**Background**

Builders of tower servers and workstations need a fixed, internal ATX-style power supply of 900 W for machines with two processors and several graphics cards. The unit is screwed in and its leads are plugged in once. It is changed only with the server shut down.

**Goals**
- 900 W continuous from 100 to 240 V, 50 to 60 Hz, through an IEC C14 inlet (10 A).
- Four separately limited 12 V rails of 20 A; 5 V and 3.3 V at 20 A each, 140 W together; -12 V at 0.3 A; 5 V standby at 3 A. ATX power-on and power-good signals.
- Fixed leads with 17 plugs: one 24-pin, two 8-pin processor, two 6-pin and two 6+2 card, six 4-pin drive, two floppy, two SATA.
- Ride through a 10 ms mains gap at full load.
- Full load in 40 °C air, with exhaust air at most 15 K warmer.

**Constraints**
- Bay: 152 mm wide, 90 high, 210 deep. Its top is open to the tower's air, and the rear wall is open behind the unit's face.
- Rear wall: the four 6-32 screws of ATX PS/2.
- Far end: a shelf level with the unit's underside, with 6-32 holes 199 mm from the rear wall, 53 mm left and 25 mm right of centre seen from the rear.
- Mass 3 kg at most; 3 g shocks when the tower is moved.
- A 50 N tug on the leads must not reach the solder.
- IP20; IEC 62368-1, class I (earthed).
- 30,000 a year, at a works cost of 75 euros or less.
- We have board assembly and test lines, sheet-metal punching, pressing and bending, welding, moulding and machining. Suppliers cover castings, extrusions, plating, wire forms, film and label cutting, bare boards, wound parts, cable sets and catalogue components.

## Design

**What 900 W asks of the box**

1. **Input.** At 90% efficiency, 900 W out takes 1,000 W in. At 100 V that is 10 A, the whole rating of a C14 inlet. Efficiency therefore governs the circuit as well as the cooling.
2. **Heat.** The loss is 100 W. A 15 K rise needs 100 / (1.2 x 15) = 5.6 l/s of air.
3. **Card rails.** A 6-pin plug (75 W) and a 6+2 plug (150 W) on one rail draw 225 / 12 = 18.8 A. I size each 12 V rail for 25 A.
4. **Shock.** 3 kg at 3 g is 88 N. Hung from the rear wall alone, with its centre about 95 mm in, that is 8.4 Nm on thin sheet. The shelf screws must share it.

**Where the air goes**

5. **A 120 mm fan in the top.** An 80 mm fan in the exhaust face has 0.44 of the area, so it needs 2.25 times the air speed. It also takes the place of vents beside the inlet. The 120 x 25 fan blows down on the hot parts, and the air turns and leaves at the rear.
6. **Fan at the cable end.** Its frame spans 61 to 181 mm from the exhaust face. That leaves the exhaust end for the inlet, whose tails end at 25 mm, and for a filter card that ends at 59 mm.
7. **Exhaust face.** It has 707 hexagons, 3.1 mm across flats at 4 mm pitch. They open 59 cm², about 45% of the face, and stop a finger.
8. **A wire guard.** The same hexagons punched in the cover would leave 60% open. Eight rings of 1.6 mm wire cover only 22% of the fan opening, and the gaps between them are 5.7 mm. The legs lie in seats sunk 2 mm, so the guard stands only 1.2 mm above the cover.

**A case that opens at the sides**

9. **Base and inverted-U cover.** In a four-walled tub with a flat lid, the board would go in from above. Between the filter card's tabs at one end and the top flange at the other, only 157.5 mm is free for its 172 mm. Here the base has a floor and two end walls. The board slides in from the side, and the cable bushing slides into a notch that the cover then shuts.
10. **0.8 mm galvanised steel.** The shell is about 0.10 m² of sheet, or 0.6 kg. The 3 kg limit leaves room for that, so dearer aluminium gains nothing. Base, cover and feet share one thickness.
11. **Holding thin sheet.** Four countersunk M3 screws hold the cover down. Base lips 5.5 mm high stop its sides spreading, and side flanges on the end walls stop them being pushed in. The play is 0.1 mm on each face. The lips make the unit 150.6 mm wide.
12. **Feet.** A tab cut out of the cable wall would leave a hole of about 20 x 15 mm, which a finger passes. Two separate angles avoid it. Each has one screw and a peg against turning.

**Mains at one end, outputs at the other**

13. **Power path.** A boost stage charges two 390 µF capacitors (not in the model yet) to 390 V. A resonant half bridge feeds a 16 : 1 transformer: 195 / 16 = 12.2 V. Discharge to 320 V gives 0.5 x 780 µF x (390² - 320²) = 19 J, or 19 ms at 1,000 W.
14. **5 V and 3.3 V from 12 V.** Extra transformer windings would share one regulation loop. Two identical step-down cards regulate each rail by itself. Each stands on a 2 x 16 header with 14 output pins, so 25 A is 1.8 A a pin; the ground pins carry up to 2.3 A, against a rating of 3 A.
15. **Primary heat sink.** Four transistors, a bridge and a diode give 4 x 5.5 + 18 + 4 = 44 W. Flat fins over 90 mm would offer about 0.03 m² and shade each other from air blown down. Ten upright fins give 0.05 m². The fan stands over their last 38 mm, 2.6 mm above their tops, and their gaps lead its air on to the exhaust wall.
16. **Secondary heat sink.** It takes only 10 W, so five flat fins serve.
17. **Under the board.** Solder ends stop 2 mm above the floor, too little air for mains. A 0.4 mm polycarbonate film lies between, turned up at both sides of the mains half.
18. **Filter card.** It lies on two tabs of the exhaust wall, parts downward, with its solder ends 3.4 mm below the cover. A second film under the cover insulates them if the cover is pressed in.
19. **Earth.** It has its own M4 screw, toothed washer and clinch nut.
20. **Leads.** A cable tie inside the wall, 24.4 mm across, cannot pass the bushing's 22 mm bore, so the bushing takes the pull, provided the tie doesn't slip along the wires.

**How the pieces are made**

- Base: turret punch and brake, since it has more vents than our dies take punches. The turret draws no collars on the board bosses or beside the 6-32 collars, so nine M3 clinch nuts go there.
- Cover: cut from coil, pressed with its four guard seats, pierced and countersunk.
- Feet: progressive die, which 60,000 a year repay.
- Guard: mild steel wire bent and rolled, projection-welded, then plated, so that the welds are covered too.
- Heat sinks: 6063 extrusions, sawn, drilled and tapped. The primary's gaps are 8 times as deep as wide and need a heat-sink die.
- Bushing: moulded in V0 nylon, with two slides for its groove.
- Films and labels: die-cut.
- Boards: FR4, soldered on our line.
- Bought: fan, inlet, semiconductors, magnetics, capacitors, headers, harness, fasteners.

**Order of assembly**

1. Press the pins into the heat sinks; screw on the greased semiconductors and the sensors.
2. Solder sinks, cards, magnetics and harness terminals to the main board; glue the magnetics and cards.
3. Press the clinch nuts into the base; fit the feet.
4. Slide in the liner, then place its two pads. Slide in the board: it is 172 mm long and passes between side flanges 176 mm apart. Drive its seven screws.
5. Fit the inlet, filter card and earth lead. Pass the wires through the bushing's slit, slide the bushing into its notch and tie the harness.
6. Stick the film under the cover; screw the guard and fan to it.
7. Hold the cover 30 mm up, plug in the fan from the side, lower it and drive four screws.
8. Stick on the labels; burn in; test insulation, earth path and outputs.

**Check against the brief**

| Target | Verdict |
|---|---|
| 900 W, 100 to 240 V, C14 | To be tested. At 100 V there is no reserve: below 90% efficiency or unity power factor the input passes 10 A. Before release the losses at 100 V must be added up, and cut if they come near 100 W |
| Rails and ATX signals | To be tested; sized for 25 A on each 12 V, 5 V and 3.3 V rail, 155 W for the last two together, 0.5 A at -12 V and 4 A standby |
| 17 plugs | Met: 1 + 2 + 4 + 6 + 2 + 2 = 17 |
| 10 ms gap | To be tested; 19 ms worked out |
| 40 °C air, 15 K rise | To be tested; the fan moves 42 l/s free, against 5.6 needed |
| Bay 152 x 90 x 210 | Met: 150.6 over the lips, 87.2 over the guard, 205 over the feet, 208 with the inlet's rim |
| Rear and shelf screws | Met: four tapped holes in the ATX places; two slots 199 mm from the rear wall, 53 mm left and 25 mm right of centre |
| 3 kg | To be weighed; estimate 2.3 kg |
| 3 g | To be tested |
| 50 N tug | To be tested |
| IP20 | Met for openings: 5.7 mm between guard rings, 10.4 mm inside the smallest, against a 12 mm test finger |
| IEC 62368-1, class I | To be tested |
| 30,000 a year | Not shown; the turret's time for 707 vents a base must be worked out |
| 75 euros | Not costed; bought parts and works hours are still to be priced. One sheet thickness, steel instead of aluminium, two equal step-down cards and catalogue parts serve it |

Still open:
- The guard's legs pass 1.8 mm above the fan's hub, so a push test must show that they stay clear. If they touch, the guard needs thicker wire.
- The primary sink is estimated to run 45 K above the air. In 40 °C air that leaves 15 K before the cut-out at about 100 °C. This is to be measured at 100 V; a hotter sink needs more fin area.
- Both processor plugs share one 12 V rail: 20 x 12 = 240 W for two processors. The buyer must say whether that is enough.
- The shortest leads reach only about 250 mm from the case, so a tall tower may need longer ones. We have yet to ask the buyer for the lengths.

design.py (build123d, millimetres) builds the pieces and their assembly, and ends with product, the parts list, where each made piece names the folder of its shop programs. Its other words: bodies: what moves as one, the first standing still; joins: how the copies of a body hold; joints: a tree, each at 0 in the pose drawn; cables: drawn only; order: each copy with the way it comes from, and how far; show: about six seconds of the product at work; part_of: the larger machine; in_place: wound, tied or threaded where it sits; yearly: how many are made in a year; spec: the ratings, loads, sizes and flows of such a product; tools: tool points with their payload. Part 1 of 2:

FILE: design.py
"""900 W ATX-style server power supply. The exhaust wall stands at y = 0, the cable wall at y = DEPTH."""
from math import acos, degrees, hypot, radians, sin, sqrt, tan

from build123d import *


# Case
WIDTH, DEPTH, HEIGHT = 150, 190, 86
T, BEND_R, GAP = 0.8, 0.65, 0.1  # sheet, inside radius, play between the shells
BEND = BEND_R + T
LIP_X = WIDTH / 2 + 0.3  # within the ATX width's 1 mm; the lips lap a cover that has no joggle
SIDE = LIP_X - T - GAP
WALL_X, WALL_TOP = SIDE - T - GAP, HEIGHT - T
RELIEF = 1
LIP, LIP_Y, EAR_TOP = 5.5, BEND + RELIEF, 10
FLANGE, REAR_FLANGE = 9.5, 8  # the end walls' top flanges
RETURN, RETURN_Z = 7, (EAR_TOP + RELIEF, 82)  # their side flanges
SKIRT = 2  # the cover's lower edge, behind the lip
SLIT_TOP, SLIT_Y = 8, 10.5
SLITS = (SLIT_Y, DEPTH - SLIT_Y)
ATX_HOLES = [(-69, 80), (69, 80), (-69, 16), (45, 6)]  # ATX PS/2 face, 6-32 UNC
UNC6, UNC6_PITCH, COLLAR = 3.5, 0.794, 0.9
M3, M3_CORE, M3_CLEAR, M4, M4_CLEAR = 3, 2.5, 3.2, 4, 4.3
VENT_AF, VENT_PITCH, VENT_ROWS, VENT_COLUMNS, VENT_X = 3.1, 4, 23, 35, -69.5  # the first column keeps a thickness from the bend
VENT_FREE = 4.8  # solid sheet round the tapped holes
INLET_LAND = ((27, 38), (65, 69))
BEND_SLOTS = [(-65, -54.5), (-9.5, -2.5), (29, 51)]
SCREW_X, SCREW_Y = 60, 5.2  # a clinch nut keeps 3.7 from the slot in the bend
COVER_SCREWS = [(x, y) for y in (SCREW_Y, DEPTH - SCREW_Y) for x in (-SCREW_X, SCREW_X)]
CSK_D, CSK_DEPTH = 5.5, 0.5
TOP_HOLES, SIDE_HOLE, SPARE_D = [(-1, 12), (65, 12)], (10, 68), 3
CLINCH_D, CLINCH_H, CLINCH_HOLE, CLINCH_SHANK = 5.6, 1.4, 4.2, 0.6  # the small kind, for thin sheet
EARTH_NUT_D, EARTH_NUT_H, EARTH_NUT_HOLE = 7.9, 2, 5.4  # M4 clinch nut, 7 from the tab's end
BOSS_D, BOSS_H = 8, 3.2
BOSSES = [(x, y) for y in (13.5, 124, 170) for x in (-64, 64)] + [(-4, 110)]
CLINCHED = [(x, y, BOSS_H) for x, y in BOSSES] + [(x, y, WALL_TOP - T) for x, y in COVER_SCREWS[:2]]
TAB_KNEE, TAB_TOP, TAB_END, TAB_HOLE, TAB_SLOPE = 11, 79, 24.5, 17.5, 80
TAB_LINE = [(TAB_KNEE, WALL_TOP - T / 2), (TAB_KNEE + (WALL_TOP - TAB_TOP) / tan(radians(TAB_SLOPE)), TAB_TOP - T / 2), (TAB_END, TAB_TOP - T / 2)]
FILTER_X, FILTER_HOLES, EARTH_X = -28, (-19, 19), 18
TABS = [(-59.5, -36), (-20, 30)]  # x from, to, clear of the board screws' driver
FOOT_W, FOOT_L, FOOT_H, FOOT_R, FOOT_Z = 20, 15, 10, 2, 5.5
FEET = (-53, 25)  # x; the second stands beside the harness, so that a driver reaches its screw
PEG_X, PEG_D, PEG_H = 6.5, 2.5, 0.45  # keeps the foot from turning
FOOT_SLOT, FOOT_SLOT_Y = (6, 4.5), 9  # for a 6-32 screw of the host
LABEL_T, LABEL_R = 0.1, 1
RATING_LABEL, SERIAL_LABEL = (40, 141, 10, 81), (141.5, 176, 61, 81)  # y from, to; z from, to
SEAL_D, SIDE_SEAL = 10, (148, 36.5)  # one covers a screw, one lies beside the rating label

# Fan and guard
FAN, FAN_H, FAN_HOLES, FAN_Y = 120, 25, 105, 121  # fan 120 seat
FAN_BORE, FAN_HUB, FAN_PLATE, BLADES = 117, 42, 4, 7
FAN_SCREWS = [(a * FAN_HOLES / 2, b * FAN_HOLES / 2) for a in (-1, 1) for b in (-1, 1)]
OPENING_D, OPENING_FLATS = 123, 118
SEAT_W, SEAT_L, SEAT_DEPTH, SEAT_HOLE = 10, 26, 2, 5.5
SEAT_Z = HEIGHT - SEAT_DEPTH
FAN_Z = SEAT_Z - T - FAN_H
LEG_R = hypot(*FAN_SCREWS[0])
SEAT_R = LEG_R + (SEAT_W - SEAT_L) / 2
ROD, SET_DOWN = 1.6, 0.04
RINGS = [6 + 7.3 * k for k in range(8)]
EYE_R, NECK_R, KNEE_R, EYE_ARC = 3.6, 2, 3, 305
NECK_ARC = degrees(acos(NECK_R / (NECK_R + EYE_R)))
LEG_RUN = LEG_R - KNEE_R - (NECK_R + EYE_R) * sin(radians(NECK_ARC))
LEG_Z, RING_Z = SEAT_Z + ROD / 2, SEAT_Z + 1.5 * ROD - SET_DOWN

# Mains inlet, IEC 60320 C14
INLET_X, INLET_Z, INLET_CUT = 43, 56, (27.5, 20)
INLET_FACE, INLET_PROUD, INLET_BACK, INLET_TAIL = (30.5, 23.5), 3, 17, 25
RECESS, RECESS_DEPTH, RECESS_KEY = (24.25, 16.3), 17, 4.7
BLADE, BLADE_L, EARTH_LEAD = (2, 4), 12, 3
POLES = {"live": (-7, -2), "neutral": (7, -2), "earth": (0, 2)}
WASHER_T, LUG_T, LUG_L = 0.5, 0.8, 15  # earth screw

# Cable bushing
BUSH_Z, BUSH_D = 39.5, 36
BUSH_NECK, BUSH_BORE = 32, 22  # the tie behind it can't pass the bore
BUSH_X = SIDE - T - 2 * GAP - BUSH_D / 2
BUSH_RIM, BUSH_GROOVE, BUSH_SLIT, BUSH_DRAFT = 1.8, 1, 2.5, 1  # the slit passes a wire
NOTCH = BUSH_NECK + 2 * GAP
BUSH_WAY = (BUSH_Z - BUSH_D / 2 - 0.5, BUSH_Z + BUSH_D / 2 + 0.5)

# Boards and liner
PCB, LEAD_OUT = 1.6, 1.2
BOARD_Z = T + BOSS_H
BOARD_TOP = BOARD_Z + PCB
BOARD = (-72, 4, 72, 176)  # outlines: left, front, right, back
BOARD_NOTCH = (8, 5)  # clears the host's lowest 6-32 screw
FILTER, CONTROL, BUCK = (-24, 13.5, 24, 59), (-22, 0, 22, 40), (-22, 0, 22, 50)
FILTER_IN, FILTER_OUT = [(-20, 54), (-20, 45)], [(-10, 45), (-14, 36.5)]  # live, neutral
MAINS_IN, FAN_SOCKET = [(63, 23.5), (63, 38.5)], (-66.5, 158.5)
LINER, LINER_FREE = (-72, 7, 72, 176), (9, 7.5)  # outline; half sizes of the cut-outs that hold it on the bosses
LINER_T, LINER_R, LINER_X, LINER_TOP, LINER_WALL = 0.4, 1, 73.1, 14, (23, 113)
FILM = (-56, 14, 0, 60)  # under the cover, over the filter card's solder side
PAD_D, PAD_H, PADS = 10, 3, [(-8, 32), (39, 49)]  # under the primary sink, and between chokes and bulk capacitors
PIN, PIN_PITCH, PIN_Y = 0.64, 2.54, 4  # the cards' right-angle headers
PIN_Z = PCB + PIN_PITCH / 2
HEADER_PINS = [(k - 7.5) * PIN_PITCH for k in range(16)]
CONTROL_PINS = "FB ON VAUX PGND VS LINE CS GL RET G1 G2 HOT - - HB GH"
BUCK_PINS = "".join(7 * "{out} " + signal + 4 * " GND" + 4 * " V12" + " " for signal in ("{trim}", "{sense}"))  # two rows: 2.3 A a pin at most

# Heat sinks. The primary's comb takes 44 W, the secondary's flat fins 10 W
SINK_X, SPINE, FIN_ROOT, FIN_R = -8, 6, 24.5, 0.5
COMB_X, COMB_H, DECK, COMB_T, COMB_FINS = (-26.5, 12), 50, 3, 1.3, 10
STEM, FIN_T, FIN_PITCH, FIN_REACH, FINS = 3, 1.5, 5.5, 13.5, 5
SINK_SCREW_H, SINK_PIN, SINK_PIN_IN = 16.5, 2.5, 7.2
KNURL_CREST, KNURL_ROOT, KNURL_TEETH = 2.6, 2.3, 16  # the pins' knurl bites into the drilled hole
PRIMARY = {"ends": (9, 99), "feet": (13, 91), "parts": {"Q1": (22, -1), "Q2": (38, -1), "D2": (52, -1), "D1": (30, 1), "Q3": (62, 1), "Q4": (77, 1), "TH2": (69, -1)}}  # y, side
SECONDARY = {"ends": (118, 165), "feet": (130.5, 152.5), "parts": {**{f"Q{5 + k}": (125 + 11 * k, 1) for k in range(4)}, "TH3": (130.5, -1)}}
ON_SINKS = PRIMARY["parts"] | SECONDARY["parts"]
STAND, TO220, TO220_TAB, GBJ, GBJ_TAB = 4, (4.7, 10.2, 16), 2.7, (4.6, 30, 20), 3.5
ROW, STAGGER = 3.6, 7.6  # leads from the sink's face, formed apart for creepage

# Leads of the large bought parts: x, y, diameter
MOSFET_LEADS = [(ROW, -PIN_PITCH, 1), (STAGGER, 0, 1), (ROW, PIN_PITCH, 1)]  # TO-220: gate, drain, source
DIODE_LEADS = [(ROW, -PIN_PITCH, 1), (STAGGER, PIN_PITCH, 1)]  # TO-220-2: cathode, anode
SENSOR_LEADS = [(ROW, s * PIN_PITCH / 2, 0.5) for s in (-1, 1)]
BRIDGE_LEADS = [(ROW, y, 1.2) for y in (-12.5, -2.5, 5, 12.5)]
FILTER_LEADS = [(x, y, 1.2) for y in (-7.5, 7.5) for x in (5.5, -5.5)]
BOOST_LEADS = [(8, -12, 1.3), (8, 12, 1.3)]
TANK_LEADS = [(0, -6, 1.3), (0, 6, 1.3)]
MAIN_LEADS = [(x, -15, 1.3) for x in (-12, 8)] + [(x, 15, 2) for x in (-18.5, -14.5, -9, -5, 1, 5, 9)] + [(x, 15, 1) for x in (14.5, 18.5)]
STANDBY_LEADS = [(x, -8, 0.8) for x in (-8, -3, 4, 8)] + [(x, 8, 0.8) for x in (-4, 4)]
HEADER_LEADS = {rows: [(-row * PIN_PITCH, -u, 0.8) for row in range(rows) for u in HEADER_PINS] for rows in (1, 2)}
FUSE_Y, FUSE_Z, FUSE_SPAN, FUSE_LEAD = 54, 2.8, 26, 1
FUSE_LEADS = [(s * FUSE_SPAN / 2, FUSE_Y, FUSE_LEAD) for s in (-1, 1)]
LEAD_PLAY = 0.3


def on_sink(ref):
    y, side = ON_SINKS[ref]
    return Location((SINK_X + side * SPINE / 2, y), 90 - 90 * side)


MOUNTED = {**{ref: (on_sink(ref), MOSFET_LEADS) for ref in ON_SINKS if ref[0] == "Q"},  # place on the main board, leads
           "D1": (on_sink("D1"), BRIDGE_LEADS), "D2": (on_sink("D2"), DIODE_LEADS), **{ref: (on_sink(ref), SENSOR_LEADS) for ref in ("TH2", "TH3")},
           "L1": (Pos(47, 31), FILTER_LEADS), "L2": (Pos(17, 31), FILTER_LEADS), "L3": (Pos(-48, 34), BOOST_LEADS), "L4": (Pos(7, 93), TANK_LEADS),
           "T1": (Pos(39, 108), MAIN_LEADS), "T2": (Pos(-53, 108), STANDBY_LEADS),
           "J2": (Pos(-40, 79), HEADER_LEADS[1]), "J3": (Pos(-27, 146), HEADER_LEADS[2]), "J4": (Pos(-47, 146), HEADER_LEADS[2])}
BOOST_CORE = (42, 18, 22)  # outside, bore, width
PLINTH = 1.5

# Harness
WIRE_D, TIE_W, TIE_T, TIE_HEAD = 2, 3.6, 1.2, 5
OUTLETS = {**{f"12V{k + 1}": (20 + 11 * k, 162.5) for k in range(4)}, **{f"GND{k + 1}": (20 + 11 * k, 171.5) for k in range(4)},  # solder eyes
           "5V": (-55, 171.5), "3V3": (-36, 171.5), "SB": (-6, 172), "PSON": (-1, 172), "PG": (4, 172), "NEG": (9, 172)}
CRIMPED = [at for name, at in OUTLETS.items() if name not in ("SB", "PSON", "PG", "NEG")]  # up to ten wires in one terminal
CRIMP_D, CRIMP_BORE, CRIMP_H = 5.2, 4.6, 5
COLOURS = {"12V": "yellow", "GND": "black", "5V": "red", "3V3": "orange", "SB": "purple", "PSON": "green", "PG": "grey", "NEG": "blue"}
PLUGS = {"Main plug": (12, 2, 4.2), "CPU plug": (4, 2, 4.2), "CPU half plug": (2, 2, 4.2), "CPU second half plug": (2, 2, 4.2),  # columns, rows, pitch
         "Card plug": (3, 2, 4.2), "Card side plug": (1, 2, 4.2), "Drive plug": (4, 1, 5.08), "Floppy plug": (4, 1, 2.5), "SATA plug": (5, 1, 3.81)}
# ATX, EPS and PCIe plugs: each pin's shroud (Square or Chamfered), the side that abuts another half, the latch's x
KEYS = {"Main plug": (3 * "SCCS" + 3 * "CSSC", 0, 0), "CPU plug": ("SCCSCSSC", 0, 0), "CPU half plug": ("SCCS", -1, -1.7), "CPU second half plug": ("CSSC", 1, 1.7),
        "Card plug": ("SCCCCS", -1, 0), "Card side plug": ("CC", 1, None)}
SHROUD, SHROUD_KEY, PLUG_WALL = 3.6, 0.9, 0.6
TRUNK = [(BUSH_X, DEPTH - 5.5, BUSH_Z), (BUSH_X, DEPTH + 12, BUSH_Z), (50, 245, 35), (50, 280, 40), (46, 312, 36), (28, 324, 26), (8, 312, 26), (-5, 293, 34)]
HANK = [(-32, 286, 32), (-54, 290, 16), (-44, 294, 5), (-22, 278, 7)]
BACK = [(-12, 304, 14), (8, 330, 6), (34, 332, 10)]
DRIVE, CARD = "5V GND1 GND1 12V1", "{0} {0} {0} GND{1} GND{1} GND{1}"
# Each loom: the rails of its pins in order, where it leaves the trunk, then (plug, waypoints, rear face, heading, rise) along the chain
LOOMS = [
    ("3V3 3V3 GND1 5V GND1 5V GND1 PG SB 12V1 12V1 3V3 3V3 NEG GND1 PSON GND2 GND2 GND2 - 5V 5V 5V GND2", 8, [("Main plug", [(-16, 268, 28), (0, 250, 12)], (20, 278, 5), -20, 0)]),
    ("GND2 GND2 GND2 GND2 12V2 12V2 12V2 12V2", 8, [("CPU plug", [(-32, 270, 28), (-52, 244, 20)], (-72, 228, 11), 105, -15)]),
    ("GND3 GND3 12V2 12V2", 8, [("CPU half plug", BACK + [(42, 340, 26)], (18, 350, 20), 95, -25)]),
    ("GND3 GND3 12V2 12V2", 8, [("CPU second half plug", BACK + [(38, 354, 14), (14, 368, 20)], (-10, 370, 15), 95, -25)]),
    (CARD.format("12V3", 3), 8, [("Card plug", HANK + [(-34, 256, 20), (-58, 250, 24)], (-72, 268, 15), 25, -25)]),
    (CARD.format("12V4", 4), 8, [("Card plug", HANK + [(-20, 256, 6)], (-30, 238, 5), 140, 0)]),
    (CARD.format("12V3", 3), 8, [("Card plug", [(-26, 280, 46)], (-51, 267, 48), 115, -10)]),
    ("GND4 GND4", 8, [("Card side plug", [(-26, 288, 46)], (-55, 277, 46), 115, -10)]),
    (CARD.format("12V4", 4), 8, [("Card plug", HANK + [(-8, 258, 6)], (-2, 238, 5), 190, 0)]),
    ("GND4 GND4", 8, [("Card side plug", HANK + [(0, 260, 6)], (9, 240, 5), 190, 0)]),
    (DRIVE, 8, [("Drive plug", [(-14, 268, 30), (-14, 242, 26)], (-14, 232, 48), 35, 85), ("Drive plug", [(-18, 236, 28), (-46, 236, 20)], (-72, 242, 27), 85, 45),
                ("Drive plug", [(-46, 236, 14), (-10, 224, 14)], (14, 222, 16), 280, 10), ("Floppy plug", [(2, 220, 20), (18, 214, 36)], (2, 208, 40), 110, 0)]),
    (DRIVE, 8, [("Drive plug", [(-8, 268, 36), (8, 258, 24)], (20, 258, 38), 300, 65), ("Drive plug", [(24, 252, 18), (60, 240, 16)], (74, 255, 40), 0, 60),
                ("Drive plug", [(72, 252, 12), (72, 276, 8)], (66, 296, 12), 20, 10), ("Floppy plug", [(62, 272, 6), (54, 256, 5)], (52, 238, 3), 170, 0)]),
    ("3V3 GND1 5V GND1 12V1", 8, [("SATA plug", [(-20, 262, 34), (-22, 236, 26)], (-34, 214, 27), 150, 5), ("SATA plug", [(-36, 230, 36), (-64, 208, 36)], (-82, 196, 17), 110, -45)]),
]
BUNDLE_R, LOOM_R = 11, 3
LOOM_TIES = [(HANK[2], (32, -12, -9)), ((-34, 256, 20), (-36, -28, 17)), ((42, 340, 26), (-16, 18, 10)), ((14, 368, 20), (-48, 16, 1))]  # place, way of the wires

UP = (Align.CENTER, Align.CENTER, Align.MIN)
DOWN = (Align.CENTER, Align.CENTER, Align.MAX)
ALONG_X = (Align.MIN, Align.CENTER, Align.MIN)
ALONG_Y = (Align.CENTER, Align.MIN, Align.CENTER)


# ---- Case

def folded(plane, points, start, end, t=T, r=BEND_R):
    """Sheet along a middle line in a plane, bent at each corner, from start to end along the plane's normal."""
    with BuildPart() as sheet:
        with BuildSketch(plane.offset(start)):
            with BuildLine():
                FilletPolyline(points, radius=r + t / 2)
            trace(line_width=t)
        extrude(amount=end - start, dir=plane.z_dir)
    return sheet.part


def collars(places, d):
    """Collars, drawn from the sheet's inner face along each place's z."""
    with Locations(*places):
        Cylinder((d + T) / 2, COLLAR, align=UP)
        Cylinder(d / 2, 2 * (COLLAR + GAP), mode=Mode.SUBTRACT)


def countersinks(places):
    with Locations(*places):
        CounterSinkHole(CSK_D / 2 - CSK_DEPTH, CSK_D / 2, depth=2 * T, counter_sink_angle=90)


def vents():
    """(x, z) of the hexagons in the exhaust wall."""
    (x0, z0), (x1, z1) = INLET_LAND
    grid = [(VENT_X + (column + row % 2 / 2) * VENT_PITCH, HEIGHT / 2 + (row - VENT_ROWS // 2) * VENT_PITCH * sqrt(3) / 2)
            for row in range(VENT_ROWS) for column in range(VENT_COLUMNS)]
    return [(x, z) for x, z in grid if not (x0 < x < x1 and z0 < z < z1) and all(hypot(x - a, z - b) > VENT_FREE for a, b in ATX_HOLES)]


def make_base():
    """Floor, exhaust wall and cable wall in one sheet."""
    m, wall_x, top = T / 2, WALL_X - BEND, WALL_TOP - T / 2
    with BuildPart() as base:
        add(folded(Plane.YZ, [(FLANGE, top), (m, top), (m, m), (DEPTH - m, m), (DEPTH - m, top), (DEPTH - REAR_FLANGE, top)], -wall_x, wall_x))
        add(folded(Plane.XZ, [(m - LIP_X, LIP), (m - LIP_X, m), (LIP_X - m, m), (LIP_X - m, LIP)], LIP_Y - DEPTH, -LIP_Y))
        # side flanges of both walls; the bushing's way parts one of them
        for y, tip in ((m, RETURN), (DEPTH - m, DEPTH - RETURN)):
            add(folded(Plane.XY, [(m - WALL_X, tip), (m - WALL_X, y), (WALL_X - m, y), (WALL_X - m, tip)], *RETURN_Z))
            with Locations((0, y, LIP_Y)):
                Box(2 * WALL_X, T, EAR_TOP - LIP_Y, align=UP)
        with Locations((wall_x, DEPTH, BUSH_WAY[0])):
            Box(RETURN, 2 * RETURN, BUSH_WAY[1] - BUSH_WAY[0], align=ALONG_X, mode=Mode.SUBTRACT)
        with BuildSketch(Plane.XZ.offset(-DEPTH)):
            with Locations((BUSH_X + SIDE / 2, BUSH_Z)):
                SlotCenterToCenter(SIDE, NOTCH)
        extrude(amount=T, mode=Mode.SUBTRACT)
        # tabs for the filter card and the earth screw
        for span in TABS:
            add(folded(Plane.YZ, [(FLANGE - RELIEF, top), *TAB_LINE], *span))
        collars([Location((FILTER_X + x, TAB_HOLE, TAB_TOP - T), (180, 0, 0)) for x in FILTER_HOLES], M3)
        with Locations((EARTH_X, TAB_HOLE, TAB_TOP)):
            Hole(EARTH_NUT_HOLE / 2, 2 * T)
        # board bosses
        for z, mode in ((T, Mode.ADD), (0, Mode.SUBTRACT)):
            with Locations([(x, y, z) for x, y in BOSSES]):
                Cone(BOSS_D / 2 + BOSS_H, BOSS_D / 2, BOSS_H, align=UP, mode=mode)
        # clinch nuts where the turret can't draw a collar: on the bosses, and next to the 6-32 collars
        with Locations(CLINCHED):
            Hole(CLINCH_HOLE / 2, T)
        collars([Location((x, y, WALL_TOP - T), (180, 0, 0)) for x, y in COVER_SCREWS[2:]], M3)
        collars([Location((x, T, z), (-90, 0, 0)) for x, z in ATX_HOLES], UNC6)
        collars([Location((x, DEPTH - T, FOOT_Z), (90, 0, 0)) for x in FEET], M3)
        with Locations([Location((x + PEG_X, DEPTH, FOOT_Z), (90, 0, 0)) for x in FEET]):
            Hole(PEG_D / 2 + GAP, 2 * T)
        for x0, x1 in BEND_SLOTS:
            with Locations((x0, 0, WALL_TOP - BEND)):
                Box(x1 - x0, 2 * BEND, BEND, align=ALONG_X, mode=Mode.SUBTRACT)
        with BuildSketch(Plane.XZ):
            with Locations((INLET_X, INLET_Z)):
                RectangleRounded(*INLET_CUT, 1)
        extrude(amount=-T, mode=Mode.SUBTRACT)
    with BuildPart() as vent:
        with BuildSketch(Plane.XZ):
            RegularPolygon(VENT_AF / 2, 6, major_radius=False, rotation=30)
        extrude(amount=BEND, both=True)
    return base.part - [Pos(x, 0, z) * vent.part for x, z in vents()]


def cover_sheet():
    """The cover as it is formed: an inverted U with four sunk seats for the guard."""
    side, top = SIDE - T / 2, HEIGHT - T / 2
    with BuildPart() as sheet:
        add(folded(Plane.XZ, [(-side, SKIRT), (-side, top), (side, top), (side, SKIRT)], -DEPTH, 0))
        for z, mode in ((SEAT_Z - T, Mode.ADD), (SEAT_Z, Mode.SUBTRACT)):
            with BuildSketch(Plane.XY.offset(z)):
                with Locations((0, FAN_Y)), PolarLocations(SEAT_R, 4, 45):
                    SlotOverall(SEAT_L, SEAT_W)
            extrude(amount=SEAT_DEPTH, taper=-45, mode=mode)
    return sheet.part

def make_cover():
    with BuildPart() as cover:
        add(cover_sheet())
        with Locations([(0, y, 0) for y in SLITS]):
            Box(WIDTH, RELIEF, SLIT_TOP, align=UP, mode=Mode.SUBTRACT)
        with BuildSketch(Plane.XY.offset(HEIGHT)):
            with Locations((0, FAN_Y)):
                Circle(OPENING_D / 2)
                Rectangle(OPENING_FLATS, OPENING_FLATS, mode=Mode.INTERSECT)
            with Locations([(x, FAN_Y + y) for x, y in FAN_SCREWS]):
                Circle(SEAT_HOLE / 2)
            with Locations(TOP_HOLES):
                Circle(SPARE_D / 2)
        extrude(amount=-SEAT_DEPTH - T, mode=Mode.SUBTRACT)
        countersinks([(x, y, HEIGHT) for x, y in COVER_SCREWS])
        with Locations(Location((-SIDE, *SIDE_HOLE), (0, -90, 0))):
            Hole(SPARE_D / 2, 2 * T)
    return cover.part


def make_foot():
    """The angle on the cable wall; its back lies at y = 0."""
    with BuildPart() as foot:
        add(folded(Plane.YZ, [(T / 2, FOOT_H), (T / 2, T / 2), (FOOT_L, T / 2)], -FOOT_W / 2, FOOT_W / 2))
        fillet(foot.edges().filter_by(Axis.Z).group_by(Axis.Y)[-1] + foot.edges().filter_by(Axis.Y).group_by(Axis.Z)[-1], FOOT_R)
        with BuildSketch():
            with Locations((0, FOOT_SLOT_Y)):
                SlotOverall(*FOOT_SLOT)
        extrude(amount=T, mode=Mode.SUBTRACT)
        countersinks([Location((0, T, FOOT_Z), (-90, 0, 0))])
        for y, mode in ((0, Mode.ADD), (T, Mode.SUBTRACT)):
            with Locations(Location((PEG_X, y, FOOT_Z), (90, 0, 0))):
                Cylinder(PEG_D / 2, PEG_H, align=UP, mode=mode)
    return foot.part


def plate(outline, t, holes=(), r=1):
    """A flat piece on z = 0 with round corners; holes are (x, y, d)."""
    x0, y0, x1, y1 = outline
    with BuildPart() as flat:
        with BuildSketch():
            with Locations(((x0 + x1) / 2, (y0 + y1) / 2)):
                RectangleRounded(x1 - x0, y1 - y0, r)
            for d in {d for _, _, d in holes}:
                with Locations([(x, y) for x, y, size in holes if size == d]):
                    Circle(d / 2, mode=Mode.SUBTRACT)
        extrude(amount=t)
    return flat.part


def make_label(size):
    y0, y1, z0, z1 = size
    return plate((y0, z0, y1, z1), LABEL_T, r=LABEL_R)


def make_disc(d, high, bore=0):
    with BuildPart() as disc:
        Cylinder(d / 2, high, align=UP)
        if bore:
            Hole(bore / 2)
    return disc.part


def make_seal():
    return make_disc(SEAL_D, LABEL_T)


def make_liner():
    """Flame-retardant film under the board, turned up beside its mains half."""
    m = LINER_T / 2
    with BuildPart() as liner:
        add(plate(LINER, LINER_T))
        line = [(m - LINER_X, LINER_TOP), (m - LINER_X, m), (LINER_X - m, m), (LINER_X - m, LINER_TOP)]
        add(folded(Plane.XZ, line, -LINER_WALL[1], -LINER_WALL[0], LINER_T, LINER_R))
        with BuildSketch():
            with Locations(BOSSES):
                Rectangle(2 * LINER_FREE[0], 2 * LINER_FREE[1])
        extrude(amount=LINER_T, mode=Mode.SUBTRACT)
    return liner.part


def make_film():
    """Self-adhesive liner film; it keeps the cover off the filter card's live leads when that is pressed in."""
    return plate(FILM, LINER_T)


def make_bushing():
    """A split ring along z. Its inner flange is square toward the cover, which keys it and shuts the notch."""
    half, slope = BUSH_GROOVE / 2, tan(radians(BUSH_DRAFT))
    with BuildPart() as bushing:
        Cylinder(BUSH_D / 2, BUSH_GROOVE + 2 * BUSH_RIM)
        Box(BUSH_D / 2, BUSH_D, half + BUSH_RIM, align=ALONG_X)
        with BuildSketch(Plane.XZ):
            flare = half + BUSH_D / 2 * slope
            Polygon((BUSH_NECK / 2, -half), (BUSH_D * 0.9, -flare), (BUSH_D * 0.9, flare), (BUSH_NECK / 2, half), align=None)
        revolve(axis=Axis.Z, mode=Mode.SUBTRACT)
        Hole(BUSH_BORE / 2)
        fillet(bushing.edges().filter_by(GeomType.CIRCLE).filter_by(lambda e: abs(e.radius - BUSH_BORE / 2) < GAP), BUSH_RIM * 0.75)
        with BuildSketch():  # cored out to an even wall
            Circle(BUSH_NECK / 2 - BUSH_RIM)
            Circle(BUSH_BORE / 2 + BUSH_RIM, mode=Mode.SUBTRACT)
        extrude(amount=half + BUSH_RIM, mode=Mode.SUBTRACT)
        Box(BUSH_D, BUSH_SLIT, BUSH_D, align=(Align.MIN, Align.CENTER, Align.CENTER), mode=Mode.SUBTRACT)
    return bushing.part


# ---- Guard and fan

def make_ring(k):
    with BuildPart() as ring:
        Torus(RINGS[k], ROD / 2)
    return ring.part


def leg_half():
    """From the knee along +x to the end of the eye."""
    with BuildLine() as half:
        run = Line((KNEE_R, 0), (KNEE_R + LEG_RUN, 0))
        neck = JernArc(run @ 1, run % 1, NECK_R, NECK_ARC)
        eye = JernArc(neck @ 1, neck % 1, EYE_R, -EYE_ARC)
    return half.line, eye @ 1, eye % 1


def make_leg():
    """Two legs of the guard in one wire, along +x and +y."""
    half, end, way = leg_half()
    with BuildPart() as leg:
        with BuildLine() as path:
            add(half)
            mirror(about=Plane((0, 0, 0), z_dir=(1, -1, 0)))
            RadiusArc((KNEE_R, 0), (0, KNEE_R), KNEE_R)
        with BuildSketch(Plane(end, z_dir=way)):
            Circle(ROD / 2)
        sweep(path=path.wire())
    return leg.part


def make_fan_frame():
    with BuildPart() as frame:
        with BuildSketch(Plane.XY, Plane.XY.offset(FAN_H - FAN_PLATE)):
            RectangleRounded(FAN, FAN, 5)
        extrude(amount=FAN_PLATE)
        with Locations(FAN_SCREWS):
            Cylinder(5, FAN_H, align=UP)
            Hole(2.15)
        Cylinder(FAN / 2 - GAP, FAN_H, align=UP)
        Hole(FAN_BORE / 2)
        with PolarLocations(0, 4, 45):
            Box(FAN_BORE / 2 + 0.5, 4, 2.5, align=ALONG_X)
        Cylinder(FAN_HUB / 2, 3, align=UP)
        Cylinder(FAN_HUB / 2 - 4, FAN_H - 7, align=UP)  # stator and bearing tube
        with Locations((0, 0, FAN_H - 7)):
            Hole(1.55, 12)
    return frame.part


def make_fan_rotor():
    with BuildPart() as blade:
        for r, chord, pitch in ((FAN_HUB / 2 - 2, 21, 55), (FAN_BORE / 2 - 4, 36, 28)):
            with BuildSketch(Plane.YZ.offset(r)):
                with Locations((0, FAN_H / 2 + 1.5)):
                    Rectangle(chord, 1.4, rotation=pitch)
        loft()
    with BuildPart() as rotor:
        with Locations((0, 0, 4)):
            Cylinder(FAN_HUB / 2, FAN_H - 5, align=UP)
        fillet(rotor.edges().sort_by(Axis.Z)[-1], 2)
        with PolarLocations(0, BLADES):
            add(blade.part)
        Cylinder(FAN_HUB / 2 - 2, FAN_H - 4, align=UP, mode=Mode.SUBTRACT)
        with Locations((0, 0, 6)):
            Cylinder(1.5, FAN_H - 9, align=UP)
    return rotor.part


# ---- Fastenings, inlet and earth

def make_screw(d, length, head, high, under=None):
    """Cross-recessed, origin under the head; with under, a countersunk head that narrows to it, origin on top."""
    with BuildPart() as screw:
        Cylinder(d / 2, length, align=DOWN)
        if under:
            Cone(under / 2, head / 2, high, align=DOWN)
        else:
            Cylinder(head / 2, high, align=UP)
            fillet(screw.edges().sort_by(Axis.Z)[-1], high * 0.55)
        with Locations((0, 0, 0 if under else high)):
            for turn in (0, 90):
                Box(d * 0.85, d / 5, d / 3, (0, 0, turn), DOWN, Mode.SUBTRACT)
    return screw.part


def make_inlet():
    """Snap-in C14 body; the wall's outer face is y = 0."""
    with BuildPart() as inlet:
        with BuildSketch(Plane.XZ):
            RectangleRounded(*INLET_FACE, 1.5)
        extrude(amount=INLET_PROUD)
        with BuildSketch(Plane.XZ):
            RectangleRounded(INLET_CUT[0] - 2 * GAP, INLET_CUT[1] - 2 * GAP, 1)
        extrude(amount=-INLET_BACK)
        with BuildSketch():
            x = INLET_CUT[0] / 2
            Polygon((x - 0.5, T), (x + 0.5, T), (x - 0.5, T + 6), align=None)
            mirror(about=Plane.YZ)
        extrude(amount=3, both=True)
        with BuildSketch(Plane.XZ.offset(INLET_PROUD)) as mouth:
            Rectangle(*RECESS)
            fillet(mouth.vertices().group_by(Axis.Y)[0], 3)
            chamfer(mouth.vertices().group_by(Axis.Y)[-1], RECESS_KEY)
        extrude(amount=-RECESS_DEPTH, mode=Mode.SUBTRACT)
        with Locations([(x, 0, z) for x, z in POLES.values()]):
            Box(BLADE[0], INLET_BACK, BLADE[1], align=ALONG_Y, mode=Mode.SUBTRACT)
    return inlet.part


def make_inlet_pin(length):
    tip = RECESS_DEPTH - INLET_PROUD - length
    with BuildPart() as pin:
        with Locations((0, tip, 0)):
            Box(BLADE[0], INLET_TAIL - tip, BLADE[1], align=ALONG_Y)
        chamfer(pin.edges().group_by(Axis.Y)[0], 0.6)
    return pin.part


def make_washer():
    with BuildPart() as washer:
        Cylinder(4, WASHER_T, align=UP)
        Hole(M4_CLEAR / 2)
        with PolarLocations(4, 8):
            Box(2, 1, 2, mode=Mode.SUBTRACT)
    return washer.part


def make_clinch_nut(size, d, high, hole):
    """Its shoulder bears on the sheet's underside, z = 0."""
    with BuildPart() as nut:
        Cylinder(d / 2, high, align=DOWN)
        Cylinder(hole / 2, CLINCH_SHANK, align=UP)
        Hole(size / 2)
    return nut.part


def make_fuse():
    """A leaded 5 x 20 cartridge, lying on the filter card's face at z = 0."""
    with BuildPart() as fuse:
        with Locations(Location((0, FUSE_Y, FUSE_Z), (0, 90, 0))):
            Cylinder(2.6, 20)
            Cylinder(FUSE_LEAD / 2, FUSE_SPAN + FUSE_LEAD)
        leads(FUSE_LEADS, FUSE_Z)
    return fuse.part


def make_lug():
    with BuildPart() as lug:
        with BuildSketch():
            Circle(4)
            Rectangle(4, LUG_L - 2, align=(Align.CENTER, Align.MIN))
            Circle(M4_CLEAR / 2, mode=Mode.SUBTRACT)
        extrude(amount=LUG_T)
        with Locations(Location((0, LUG_L, 1.8), (90, 0, 0))):
            Cylinder(1.8, 7, align=UP)
    return lug.part


# ---- Boards, sinks and the large parts on them

def eyes(ref):
    """(x, y, d) of the main board's holes for a part."""
    place, pins = MOUNTED[ref]
    return [(*tuple((place * Pos(x, y)).position)[:2], round(d + LEAD_PLAY, 1)) for x, y, d in pins]


SINK_FEET = [(SINK_X, y) for sink in (PRIMARY, SECONDARY) for y in sink["feet"]]
SINK_EYES = [(x, y, SINK_PIN + LEAD_PLAY) for x, y in SINK_FEET]
OUTLET_EYES = [(*at, CRIMP_D + LEAD_PLAY if at in CRIMPED else 1.6) for at in OUTLETS.values()]
MAINS_EYES, FILTER_EYES = ([(x, y, 1.8) for x, y in spots] for spots in (MAINS_IN, FILTER_IN + FILTER_OUT))
FUSE_EYES = [(x, y, d + LEAD_PLAY) for x, y, d in FUSE_LEADS]
CONTROL_EYES, BUCK_EYES = ([(-y, PIN_Y - x, d + LEAD_PLAY) for x, y, d in pins] for pins in HEADER_LEADS.values())


def make_main_board():
    with BuildPart() as board:
        add(plate(BOARD, PCB, [(x, y, M3_CLEAR) for x, y in BOSSES] + SINK_EYES + MAINS_EYES + OUTLET_EYES + [eye for ref in MOUNTED for eye in eyes(ref)]))
        with BuildSketch():
            with Locations((ATX_HOLES[-1][0], BOARD[1])):
                RectangleRounded(BOARD_NOTCH[0], 2 * BOARD_NOTCH[1], 1)
        extrude(amount=PCB, mode=Mode.SUBTRACT)
    return board.part


def make_filter_card():
    return plate(FILTER, PCB, FILTER_EYES + FUSE_EYES + [(x, TAB_HOLE, M3_CLEAR) for x in FILTER_HOLES])


def make_control_card():
    return plate(CONTROL, PCB, CONTROL_EYES)


def make_buck_card():
    return plate(BUCK, PCB, BUCK_EYES)


def card_place(ref):
    """An upright card stands on the main board, its parts toward -x."""
    x, y, _ = MOUNTED[ref][0].position
    return Plane((x + PIN_Z, y, BOARD_TOP), x_dir=(0, -1, 0), z_dir=(-1, 0, 0)).location


def make_header(rows):
    with BuildPart() as header:
        for row in range(rows):
            y, z = PIN_Y + row * PIN_PITCH, PIN_Z + row * PIN_PITCH
            with Locations((0, 0, z)):
                Box(len(HEADER_PINS) * PIN_PITCH, PIN_PITCH, PIN_PITCH, align=ALONG_Y)
            with Locations([(u, -PCB - LEAD_OUT, z) for u in HEADER_PINS]):
                Box(PIN, PCB + LEAD_OUT + y, PIN, align=ALONG_Y)
            with Locations([(u, y, -LEAD_OUT) for u in HEADER_PINS]):
                Box(PIN, PIN, LEAD_OUT + z + PIN / 2, align=UP)
    return header.part


def comb_section():
    """(x, z) round the primary's profile: a spine for the semiconductors, and upright fins that open toward the fan."""
    left, right = COMB_X
    pitch, floor = (right - left - COMB_T) / (COMB_FINS - 1), FIN_ROOT + DECK
    fins = [p for k in range(COMB_FINS) for x in [right - k * pitch] for p in ((x, floor), (x, COMB_H), (x - COMB_T, COMB_H), (x - COMB_T, floor))]
    return [(SPINE / 2, 0), (SPINE / 2, FIN_ROOT), (right, FIN_ROOT), *fins[1:-1], (left, FIN_ROOT), (-SPINE / 2, FIN_ROOT), (-SPINE / 2, 0)]


def tree_section():
    """(x, z) round the secondary's profile: the same spine, flat fins above it."""
    half = [(SPINE / 2, 0)]
    for k in range(FINS):
        z = FIN_ROOT + k * FIN_PITCH
        half += [((STEM if k else SPINE) / 2, z), (FIN_REACH, z), (FIN_REACH, z + FIN_T), (STEM / 2, z + FIN_T)]
    return half[:-1] + [(-x, z) for x, z in half[-2::-1]]


def make_sink(sink, profile):
    y0, y1 = sink["ends"]
    with BuildPart() as body:
        with BuildSketch(Plane.XZ.offset(-y0)) as section:
            Polygon(profile, align=None)
            fillet(section.vertices(), FIN_R)
        extrude(amount=y1 - y0, dir=(0, 1, 0))
        with Locations([Location((0, y, SINK_SCREW_H), (0, 90, 0)) for y, _ in sink["parts"].values()]):
            Cylinder(M3 / 2, SPINE, mode=Mode.SUBTRACT)
        with Locations([(0, y) for y in sink["feet"]]):
            Cylinder(SINK_PIN / 2, SINK_PIN_IN + 1, align=UP, mode=Mode.SUBTRACT)
    return body.part


def make_sink_pin():
    """A solder tail below z = 0, a straight knurl above."""
    with BuildPart() as pin:
        Cylinder(SINK_PIN / 2, PCB + LEAD_OUT, align=DOWN)
        with BuildSketch():
            Polygon([Vector((KNURL_ROOT if k % 2 else KNURL_CREST) / 2, 0).rotate(Axis.Z, 180 * k / KNURL_TEETH) for k in range(2 * KNURL_TEETH)], align=None)
        extrude(amount=SINK_PIN_IN)
    return pin.part


def leads(pins, top):
    for x, y, d in pins:
        with Locations((x, y, top)):
            Cylinder(d / 2, top + PCB + LEAD_OUT, align=DOWN)


def make_package(size, tab, pins):
    """An insulated power package; its back lies on x = 0, the board's top at z = 0."""
    with BuildPart() as package:
        with Locations((0, 0, STAND)):
            Box(*size, align=ALONG_X)
        with Locations((tab, 0, SINK_SCREW_H - 3.2)):
            Box(size[0], 10.2, size[2], align=ALONG_X, mode=Mode.SUBTRACT)
        with Locations(Location((0, 0, SINK_SCREW_H), (0, 90, 0))):
            Hole(M3_CLEAR / 2)
        leads(pins, STAND + 0.5)
        with Locations([(ROW - 0.6, y, STAND - 0.4) for x, y, _ in pins if x == STAGGER] or [(ROW - 0.6, 0, STAND)]):
            Box(STAGGER - ROW + 1.2 if tab == TO220_TAB else 1, 1.2, 1, align=ALONG_X)
    return package.part


def make_sensor():
    """A thermistor potted in a ring lug; its back lies on x = 0, the board's top at z = 0."""
    with BuildPart() as sensor:
        with BuildSketch(Plane.YZ):
            with Locations((0, SINK_SCREW_H)):
                Circle(3.5)
                Rectangle(3.5, 8, align=(Align.CENTER, Align.MAX))
                Circle(M3_CLEAR / 2, mode=Mode.SUBTRACT)
        extrude(amount=LUG_T)
        with Locations((2.6, 0, STAND)):
            Cylinder(2.2, 7, align=UP)
        leads(SENSOR_LEADS, STAND)
    return sensor.part


def make_toroid(outside, bore, width, turns, pins, wire=1.2):
    """A wound ring, upright on a plinth, its axis along x."""
    r, deep = (outside + bore) / 4, (outside - bore) / 2
    with BuildPart() as turn:
        with BuildSketch(Plane.XZ):
            with Locations((r, 0)):
                RectangleRounded(deep, width, 2 * wire)
        extrude(amount=wire / 2, both=True)
    with BuildPart() as ring:
        with BuildSketch(Plane.XZ):
            with Locations((r, 0)):
                RectangleRounded(deep - 2 * wire, width - 2 * wire, wire)
        revolve(axis=Axis.Z)
        with PolarLocations(0, turns):
            add(turn.part)
    with BuildPart() as toroid:
        with Locations(Location((0, 0, PLINTH - 0.3 + outside / 2), (0, 90, 0))):
            add(ring.part)
        Box(width, 0.75 * outside, PLINTH, align=UP)
        leads(pins, 0)
    return toroid.part


def make_tape():
    """The insulating band round the boost choke's winding."""
    outside, _, width = BOOST_CORE
    with BuildPart() as tape:
        with Locations(Location((0, 0, PLINTH - 0.3 + outside / 2), (0, 90, 0))):
            Cylinder(outside / 2 + 0.4, width - 3)
            Hole(outside / 2)
        Box(width, outside, PLINTH, align=UP, mode=Mode.SUBTRACT)
    return tape.part


def make_transformer(width, depth, high, pins):
    """A taped ferrite core round its coil, on a pinned bobbin."""
    yoke = high / 6
    with BuildPart() as transformer:
        Box(width, depth, 2 * PLINTH, align=UP)
        Box(width, depth / 2, high, align=UP)
        fillet(transformer.edges().filter_by(Axis.Y).group_by(Axis.Z)[-1], 1)
        with Locations((0, 0, yoke + 1)):
            Cylinder(min(width, depth) / 2 - 1, high - 2 * yoke - 1, align=UP)
        leads(pins, 0)
    return transformer.part


# ---- Harness

def contacts(kind):
    """(x, z) of a plug's contacts, in pin order. Seen from the wires with the latch up, pin 1 of a two-row plug is bottom right."""
    columns, rows, pitch = PLUGS[kind]
    way = -1 if rows == 2 else 1
    return [(way * (c - (columns - 1) / 2) * pitch, (r - (rows - 1) / 2) * pitch) for r in range(rows) for c in range(columns)]

def make_plug(kind):
    """The wires enter at y = 0 and the plug points along +y."""
    columns, rows, pitch = PLUGS[kind]
    pins = [(x, 0, z) for x, z in contacts(kind)]
    with BuildPart() as plug:
        if rows == 2:  # 4.2 pitch power plug: a shrouded contact to each pin, and a thumb latch
            keys, abuts, latch = KEYS[kind]
            with Locations((-abuts * PLUG_WALL / 2, 0)):
                Box(columns * pitch + (2 - abs(abuts)) * PLUG_WALL, 10, 9.6, align=ALONG_Y)
            for key, pin in zip(keys, pins):
                with BuildSketch(Plane.XZ.shift_origin(pin)) as shroud:
                    Rectangle(SHROUD, SHROUD)
                    if key == "C":
                        chamfer(shroud.vertices().group_by(Axis.Y)[0], SHROUD_KEY)
                extrude(amount=-19.6)
            with Locations([(x, 13, z) for x, _, z in pins]):
                Box(2.2, 7, 2.2, align=ALONG_Y, mode=Mode.SUBTRACT)
            if latch is not None:
                with BuildSketch(Plane.YZ.offset(latch)):
                    Polygon((6, 4), (8, 4), (8, 7), (15, 7), (15, 5.8), (17.5, 7.2), (17.5, 8.2), (1, 8.8), (1, 7.4), (6, 7), align=None)
                extrude(amount=2.5, both=True)
        elif kind == "Drive plug":  # 5.08 pitch, keyed by two chamfers
            Box(21, 23, 6.4, align=ALONG_Y)
            chamfer(plug.edges().filter_by(Axis.Y).group_by(Axis.Z)[-1], 1.6)
            Box(25, 3.5, 6.4, align=ALONG_Y)
            with Locations([Location((x, 23, z), (-90, 0, 0)) for x, _, z in pins]):
                Hole(1.4, 12)
        elif kind == "Floppy plug":  # 2.5 pitch
            Box(10.5, 14, 3.6, align=ALONG_Y)
            Box(12.5, 2, 5, align=ALONG_Y)
            with Locations([(x, 8, z + 1) for x, _, z in pins]):
                Box(1.3, 6, 3, align=ALONG_Y, mode=Mode.SUBTRACT)
        else:  # SATA power, an L-shaped slot
            Box(24, 18, 4.2, align=ALONG_Y)
            Box(24, 10, 6.5, align=ALONG_Y)
            with Locations((0, 12.5, 0.5)):
                Box(20.6, 6, 1.3, align=ALONG_Y, mode=Mode.SUBTRACT)
            with Locations((-9.6, 12.5, -0.2)):
                Box(1.4, 6, 2.4, align=ALONG_Y, mode=Mode.SUBTRACT)
    return plug.part


def make_tie(r):
    with BuildPart() as tie:
        Cylinder(r + TIE_T, TIE_W)
        with Locations((0, r, 0)):
            Box(TIE_HEAD, TIE_HEAD, TIE_W + 1, align=ALONG_Y)
        Hole(r)
    return tie.part


def plug_place(at, heading, rise):
    return Pos(at) * Rot(0, 0, heading) * Rot(rise, 0, 0)


def trunk_plane(k):
    """Square to the bundle at its waypoint k, y upward."""
    way = Vector(0, 1, 0) if k < 2 else Vector(TRUNK[min(k + 1, len(TRUNK) - 1)]) - Vector(TRUNK[k - 1])
    return Plane(TRUNK[k], x_dir=Vector(0, 0, 1).cross(way), z_dir=way)


def cable(d, colour, points, ways):
    """A wire through points; ways gives its direction at some of them, by index."""
    points = [Vector(p) for p in points]
    ways = {k % len(points): Vector(way) for k, way in ways.items()}
    way = lambda k: ways[k] if k in ways else points[k + 1] - points[k - 1]
    return {"d": d, "finish": f"{colour} plastic", "through": [["case", list(p), list(way(k).normalized())] for k, p in enumerate(points)]}


def harness():
    """Every output wire, from its solder eye through the bushing and along the trunk to its plugs."""
    wires, slot = [], 0
    for rails, leaves, chain in LOOMS:
        for pin, rail in enumerate(rails.split()):
            if rail == "-":
                continue
            slot += 1
            spot = Vector(1.1 * sqrt(slot * 29 % 81), 0).rotate(Axis.Z, slot * 29 % 81 * 137.5)  # its place in the round bundle
            trunk = [trunk_plane(k).from_local_coords(spot) for k in range(leaves)]
            x, y = OUTLETS[rail]
            points = [(x, y, BOARD_TOP), (x + 0.2 * (trunk[0].X - x), y + 1, 22), (trunk[0].X - 0.1 * (BUSH_X - x), 175, trunk[0].Z), *trunk]
            ways = {0: (0, 0, 1), **{3 + k: trunk_plane(k).z_dir for k in range(leaves)}}
            for kind, waypoints, *pose in chain:
                place, (u, w) = plug_place(*pose), contacts(kind)[pin]
                end = (place * Pos(u, 0, w)).position
                ahead = (place * Pos(u, 1, w)).position - end
                spread = (end - place.position) * (WIRE_D + GAP) / PLUGS[kind][2]
                wires.append(cable(WIRE_D, COLOURS.get(rail) or COLOURS[rail[:-1]], points + [Vector(p) + spread for p in waypoints] + [end], {**ways, -1: ahead}))
                points, ways = [end], {0: -ahead}
    return wires


FILTER_PLACE = Location((FILTER_X, 0, TAB_TOP + PCB), (0, 180, 0))
LUG_Z = TAB_TOP + WASHER_T
# The fan's lead hangs beside the fan, too short to reach its blades, and is plugged in from the side with the lid 30 up
FAN_LEAD = [(-FAN / 2, FAN_Y + 40, FAN_Z + FAN_PLATE / 2), (-67, 155, 56), (-68, 135, 45), (-67, 141, 33), (-66.5, 157, 27), (*FAN_SOCKET, BOARD_TOP + 7)]


def inner_wires():
    """Inlet to filter card, filter card to main board, earth lead and the fan's two-core lead."""
    tail = lambda pole: (INLET_X + POLES[pole][0], INLET_TAIL, INLET_Z + POLES[pole][1])
    on_filter = lambda at: (FILTER_PLACE * Pos(*at, PCB)).position
    wires = [cable(2.8, "green", [tail("earth"), (36, 42, 72), (EARTH_X, TAB_HOLE + LUG_L, LUG_Z + 1.8)], {0: (0, 1, 0), -1: (0, -1, 0)}),
             cable(2.5, "black", FAN_LEAD, {0: (-1, 0, 0), -1: (0, 0, -1)})]
    for k, (pole, colour) in enumerate((("live", "brown"), ("neutral", "blue"))):
        wires.append(cable(2.8, colour, [tail(pole), (20, 52 - 6 * k, 68), on_filter(FILTER_IN[k])], {0: (0, 1, 0), -1: (0, 0, 1)}))
        wires.append(cable(2.8, colour, [on_filter(FILTER_OUT[k]), (10, 42 - 4 * k, 63), (52, 42 - 4 * k, 42), (*MAINS_IN[k], BOARD_TOP)], {0: (0, 0, -1), -1: (0, 0, -1)}))
    return wires


def places(kind):
    return [plug_place(*pose) for _, _, chain in LOOMS for name, _, *pose in chain if name == kind]


def mounted(*refs):
    return [Pos(0, 0, BOARD_TOP) * MOUNTED[ref][0] for ref in refs]


if __name__ == "__main__":
    foot, leg, power_header, buck, seal, sensor = make_foot(), make_leg(), make_header(2), make_buck_card(), make_seal(), make_sensor()
    pad, sink_pin, terminal = make_disc(PAD_D, PAD_H), make_sink_pin(), make_disc(CRIMP_D, LEAD_OUT + PCB + CRIMP_H, CRIMP_BORE)
    tie, loom_tie = make_tie(BUNDLE_R), make_tie(LOOM_R)
    flat_screw, clinch_nut = make_screw(M3, 4, CSK_D, CSK_DEPTH, CSK_D - 2 * CSK_DEPTH), make_clinch_nut(M3, CLINCH_D, CLINCH_H, CLINCH_HOLE)
    short_screw, long_screw = make_screw(M3, 5, 5.6, 2.4), make_screw(M3, 8, 5.6, 2.4)
    fan_screw = make_screw(5, 12, 8, 1.2)
    mosfet, filter_choke = make_package(TO220, TO220_TAB, MOSFET_LEADS), make_toroid(28, 14, 14, 24, FILTER_LEADS)
    inlet_pin, plug = make_inlet_pin(BLADE_L), {kind: make_plug(kind) for kind in PLUGS}
    inlet, guard, fan = Pos(INLET_X, 0, INLET_Z), Pos(0, FAN_Y, RING_Z), Pos(0, FAN_Y, FAN_Z)
    pole = {name: inlet * Pos(x, 0, z) for name, (x, z) in POLES.items()}
    label = Plane.YZ.offset(-SIDE - LABEL_T).location
    assembly = Compound(children=[
        Location() * make_base(),  # Base-1
        Location() * make_cover(),  # Cover-1
        *[Pos(at) * clinch_nut for at in CLINCHED],  # Clinch nut
        *[Pos(x, y, HEIGHT) * flat_screw for x, y in COVER_SCREWS],  # Case screw
        *[Location((x, DEPTH + T, FOOT_Z), (-90, 0, 0)) * flat_screw for x in FEET],  # Case screw
        *[Pos(x, DEPTH) * foot for x in FEET],  # Foot
        label * make_label(RATING_LABEL),  # Rating label-1
        label * make_label(SERIAL_LABEL),  # Serial label-1
        Pos(*COVER_SCREWS[-1], HEIGHT) * seal,  # Seal label-1
        label * Pos(SIDE_SEAL) * seal,  # Seal label-2
        *[Location((0, FAN_Y, LEG_Z), turn) * leg for turn in (45, 225)],  # Guard leg
        guard * make_ring(0),  # Guard ring A-1
        guard * make_ring(1),  # Guard ring B-1
        guard * make_ring(2),  # Guard ring C-1
        guard * make_ring(3),  # Guard ring D-1
        guard * make_ring(4),  # Guard ring E-1
        guard * make_ring(5),  # Guard ring F-1
        guard * make_ring(6),  # Guard ring G-1
        guard * make_ring(7),  # Guard ring H-1
        fan * make_fan_frame(),  # Fan frame-1
        fan * make_fan_rotor(),  # Fan rotor-1
        *[Pos(x, FAN_Y + y, SEAT_Z + ROD) * fan_screw for x, y in FAN_SCREWS],  # Fan screw
        inlet * make_inlet(),  # Inlet-1
        *[pole[name] * inlet_pin for name in ("live", "neutral")],  # Inlet pin
        pole["earth"] * make_inlet_pin(BLADE_L + EARTH_LEAD),  # Inlet earth pin-1
        Pos(EARTH_X, TAB_HOLE, TAB_TOP) * make_washer(),  # Toothed washer-1
        Pos(EARTH_X, TAB_HOLE, LUG_Z) * make_lug(),  # Earth lug-1
        Pos(EARTH_X, TAB_HOLE, LUG_Z + LUG_T) * make_screw(M4, 6, 8, 3.1),  # Earth screw-1
        Pos(EARTH_X, TAB_HOLE, TAB_TOP - T) * make_clinch_nut(M4, EARTH_NUT_D, EARTH_NUT_H, EARTH_NUT_HOLE),  # Earth nut-1
        Pos(0, 0, T) * make_liner(),  # Liner-1
        Pos(0, 0, WALL_TOP - LINER_T) * make_film(),  # Cover film-1
        *[Pos(x, y, T + LINER_T) * pad for x, y in PADS],  # Board pad
        Pos(0, 0, BOARD_Z) * make_main_board(),  # Main board-1
        FILTER_PLACE * make_filter_card(),  # Filter card-1
        FILTER_PLACE * Pos(0, 0, PCB) * make_fuse(),  # Fuse-1
        *[Pos(x, y, BOARD_TOP) * short_screw for x, y in BOSSES],  # Board screw
        *[Pos(FILTER_X + x, TAB_HOLE, TAB_TOP + PCB) * short_screw for x in FILTER_HOLES],  # Card screw
        card_place("J2") * make_control_card(),  # Control card-1
        *[card_place(ref) * buck for ref in ("J3", "J4")],  # Buck card
        card_place("J2") * make_header(1),  # Header-1
        *[card_place(ref) * power_header for ref in ("J3", "J4")],  # Power header
        Pos(SINK_X, 0, BOARD_TOP) * make_sink(PRIMARY, comb_section()),  # Primary heat sink-1
        Pos(SINK_X, 0, BOARD_TOP) * make_sink(SECONDARY, tree_section()),  # Secondary heat sink-1
        *[place * mosfet for place in mounted("Q1", "Q2", "Q3", "Q4")],  # Primary MOSFET
        *[place * mosfet for place in mounted("Q5", "Q6", "Q7", "Q8")],  # Rectifier MOSFET
        mounted("D1")[0] * make_package(GBJ, GBJ_TAB, BRIDGE_LEADS),  # Bridge rectifier-1
        mounted("D2")[0] * make_package(TO220, TO220_TAB, DIODE_LEADS),  # Boost diode-1
        *[mounted(ref)[0] * Location((GBJ_TAB if ref == "D1" else TO220_TAB, 0, SINK_SCREW_H), (0, 90, 0)) * long_screw for ref in ON_SINKS if ref[0] != "T"],  # Sink screw
        *[place * sensor for place in mounted("TH2", "TH3")],  # Sink sensor
        *[place * Location((LUG_T, 0, SINK_SCREW_H), (0, 90, 0)) * short_screw for place in mounted("TH2", "TH3")],  # Sensor screw
        *[Pos(x, y, BOARD_TOP) * sink_pin for x, y in SINK_FEET],  # Sink pin
        *[Pos(x, y, BOARD_Z - LEAD_OUT) * terminal for x, y in CRIMPED],  # Harness terminal
        *[place * filter_choke for place in mounted("L1", "L2")],  # Filter choke
        mounted("L3")[0] * make_toroid(*BOOST_CORE, 36, BOOST_LEADS),  # Boost choke-1
        mounted("L3")[0] * make_tape(),  # Boost choke tape-1
        mounted("L4")[0] * make_transformer(21, 20, 20, TANK_LEADS),  # Resonant choke-1
        mounted("T1")[0] * make_transformer(42, 35, 40, MAIN_LEADS),  # Main transformer-1
        mounted("T2")[0] * make_transformer(22, 20, 22, STANDBY_LEADS),  # Standby transformer-1
        Location((BUSH_X, DEPTH - T / 2, BUSH_Z), (90, 0, 0)) * make_bushing(),  # Bushing-1
        *[trunk_plane(k).location * tie for k in (0, len(TRUNK) - 1)],  # Cable tie
        *[Plane(at, z_dir=way).location * loom_tie for at, way in LOOM_TIES],  # Loom tie
        *[place * plug["Main plug"] for place in places("Main plug")],  # Main plug
        *[place * plug["CPU plug"] for place in places("CPU plug")],  # CPU plug
        *[place * plug["CPU half plug"] for place in places("CPU half plug")],  # CPU half plug
        *[place * plug["CPU second half plug"] for place in places("CPU second half plug")],  # CPU second half plug
        *[place * plug["Card plug"] for place in places("Card plug")],  # Card plug
        *[place * plug["Card side plug"] for place in places("Card side plug")],  # Card side plug
        *[place * plug["Drive plug"] for place in places("Drive plug")],  # Drive plug
        *[place * plug["Floppy plug"] for place in places("Floppy plug")],  # Floppy plug
        *[place * plug["SATA plug"] for place in places("SATA plug")],  # SATA plug
    ])


def copies(name, *span):
    """copies("Pin", 3) is Pin-1 to Pin-3; copies("Pin", 4, 6) is Pin-4 to Pin-6."""
    return [f"{name}-{k}" for k in range(span[0] if span[1:] else 1, span[-1] + 1)]


def made(folder, material, finish, **more):
    return {"folder": folder, "material": material, "finish": finish, **more}


def bought(name, finish, material, grams, **more):
    return {"bought": name, "finish": finish, "material": material, "grams": grams, **more}
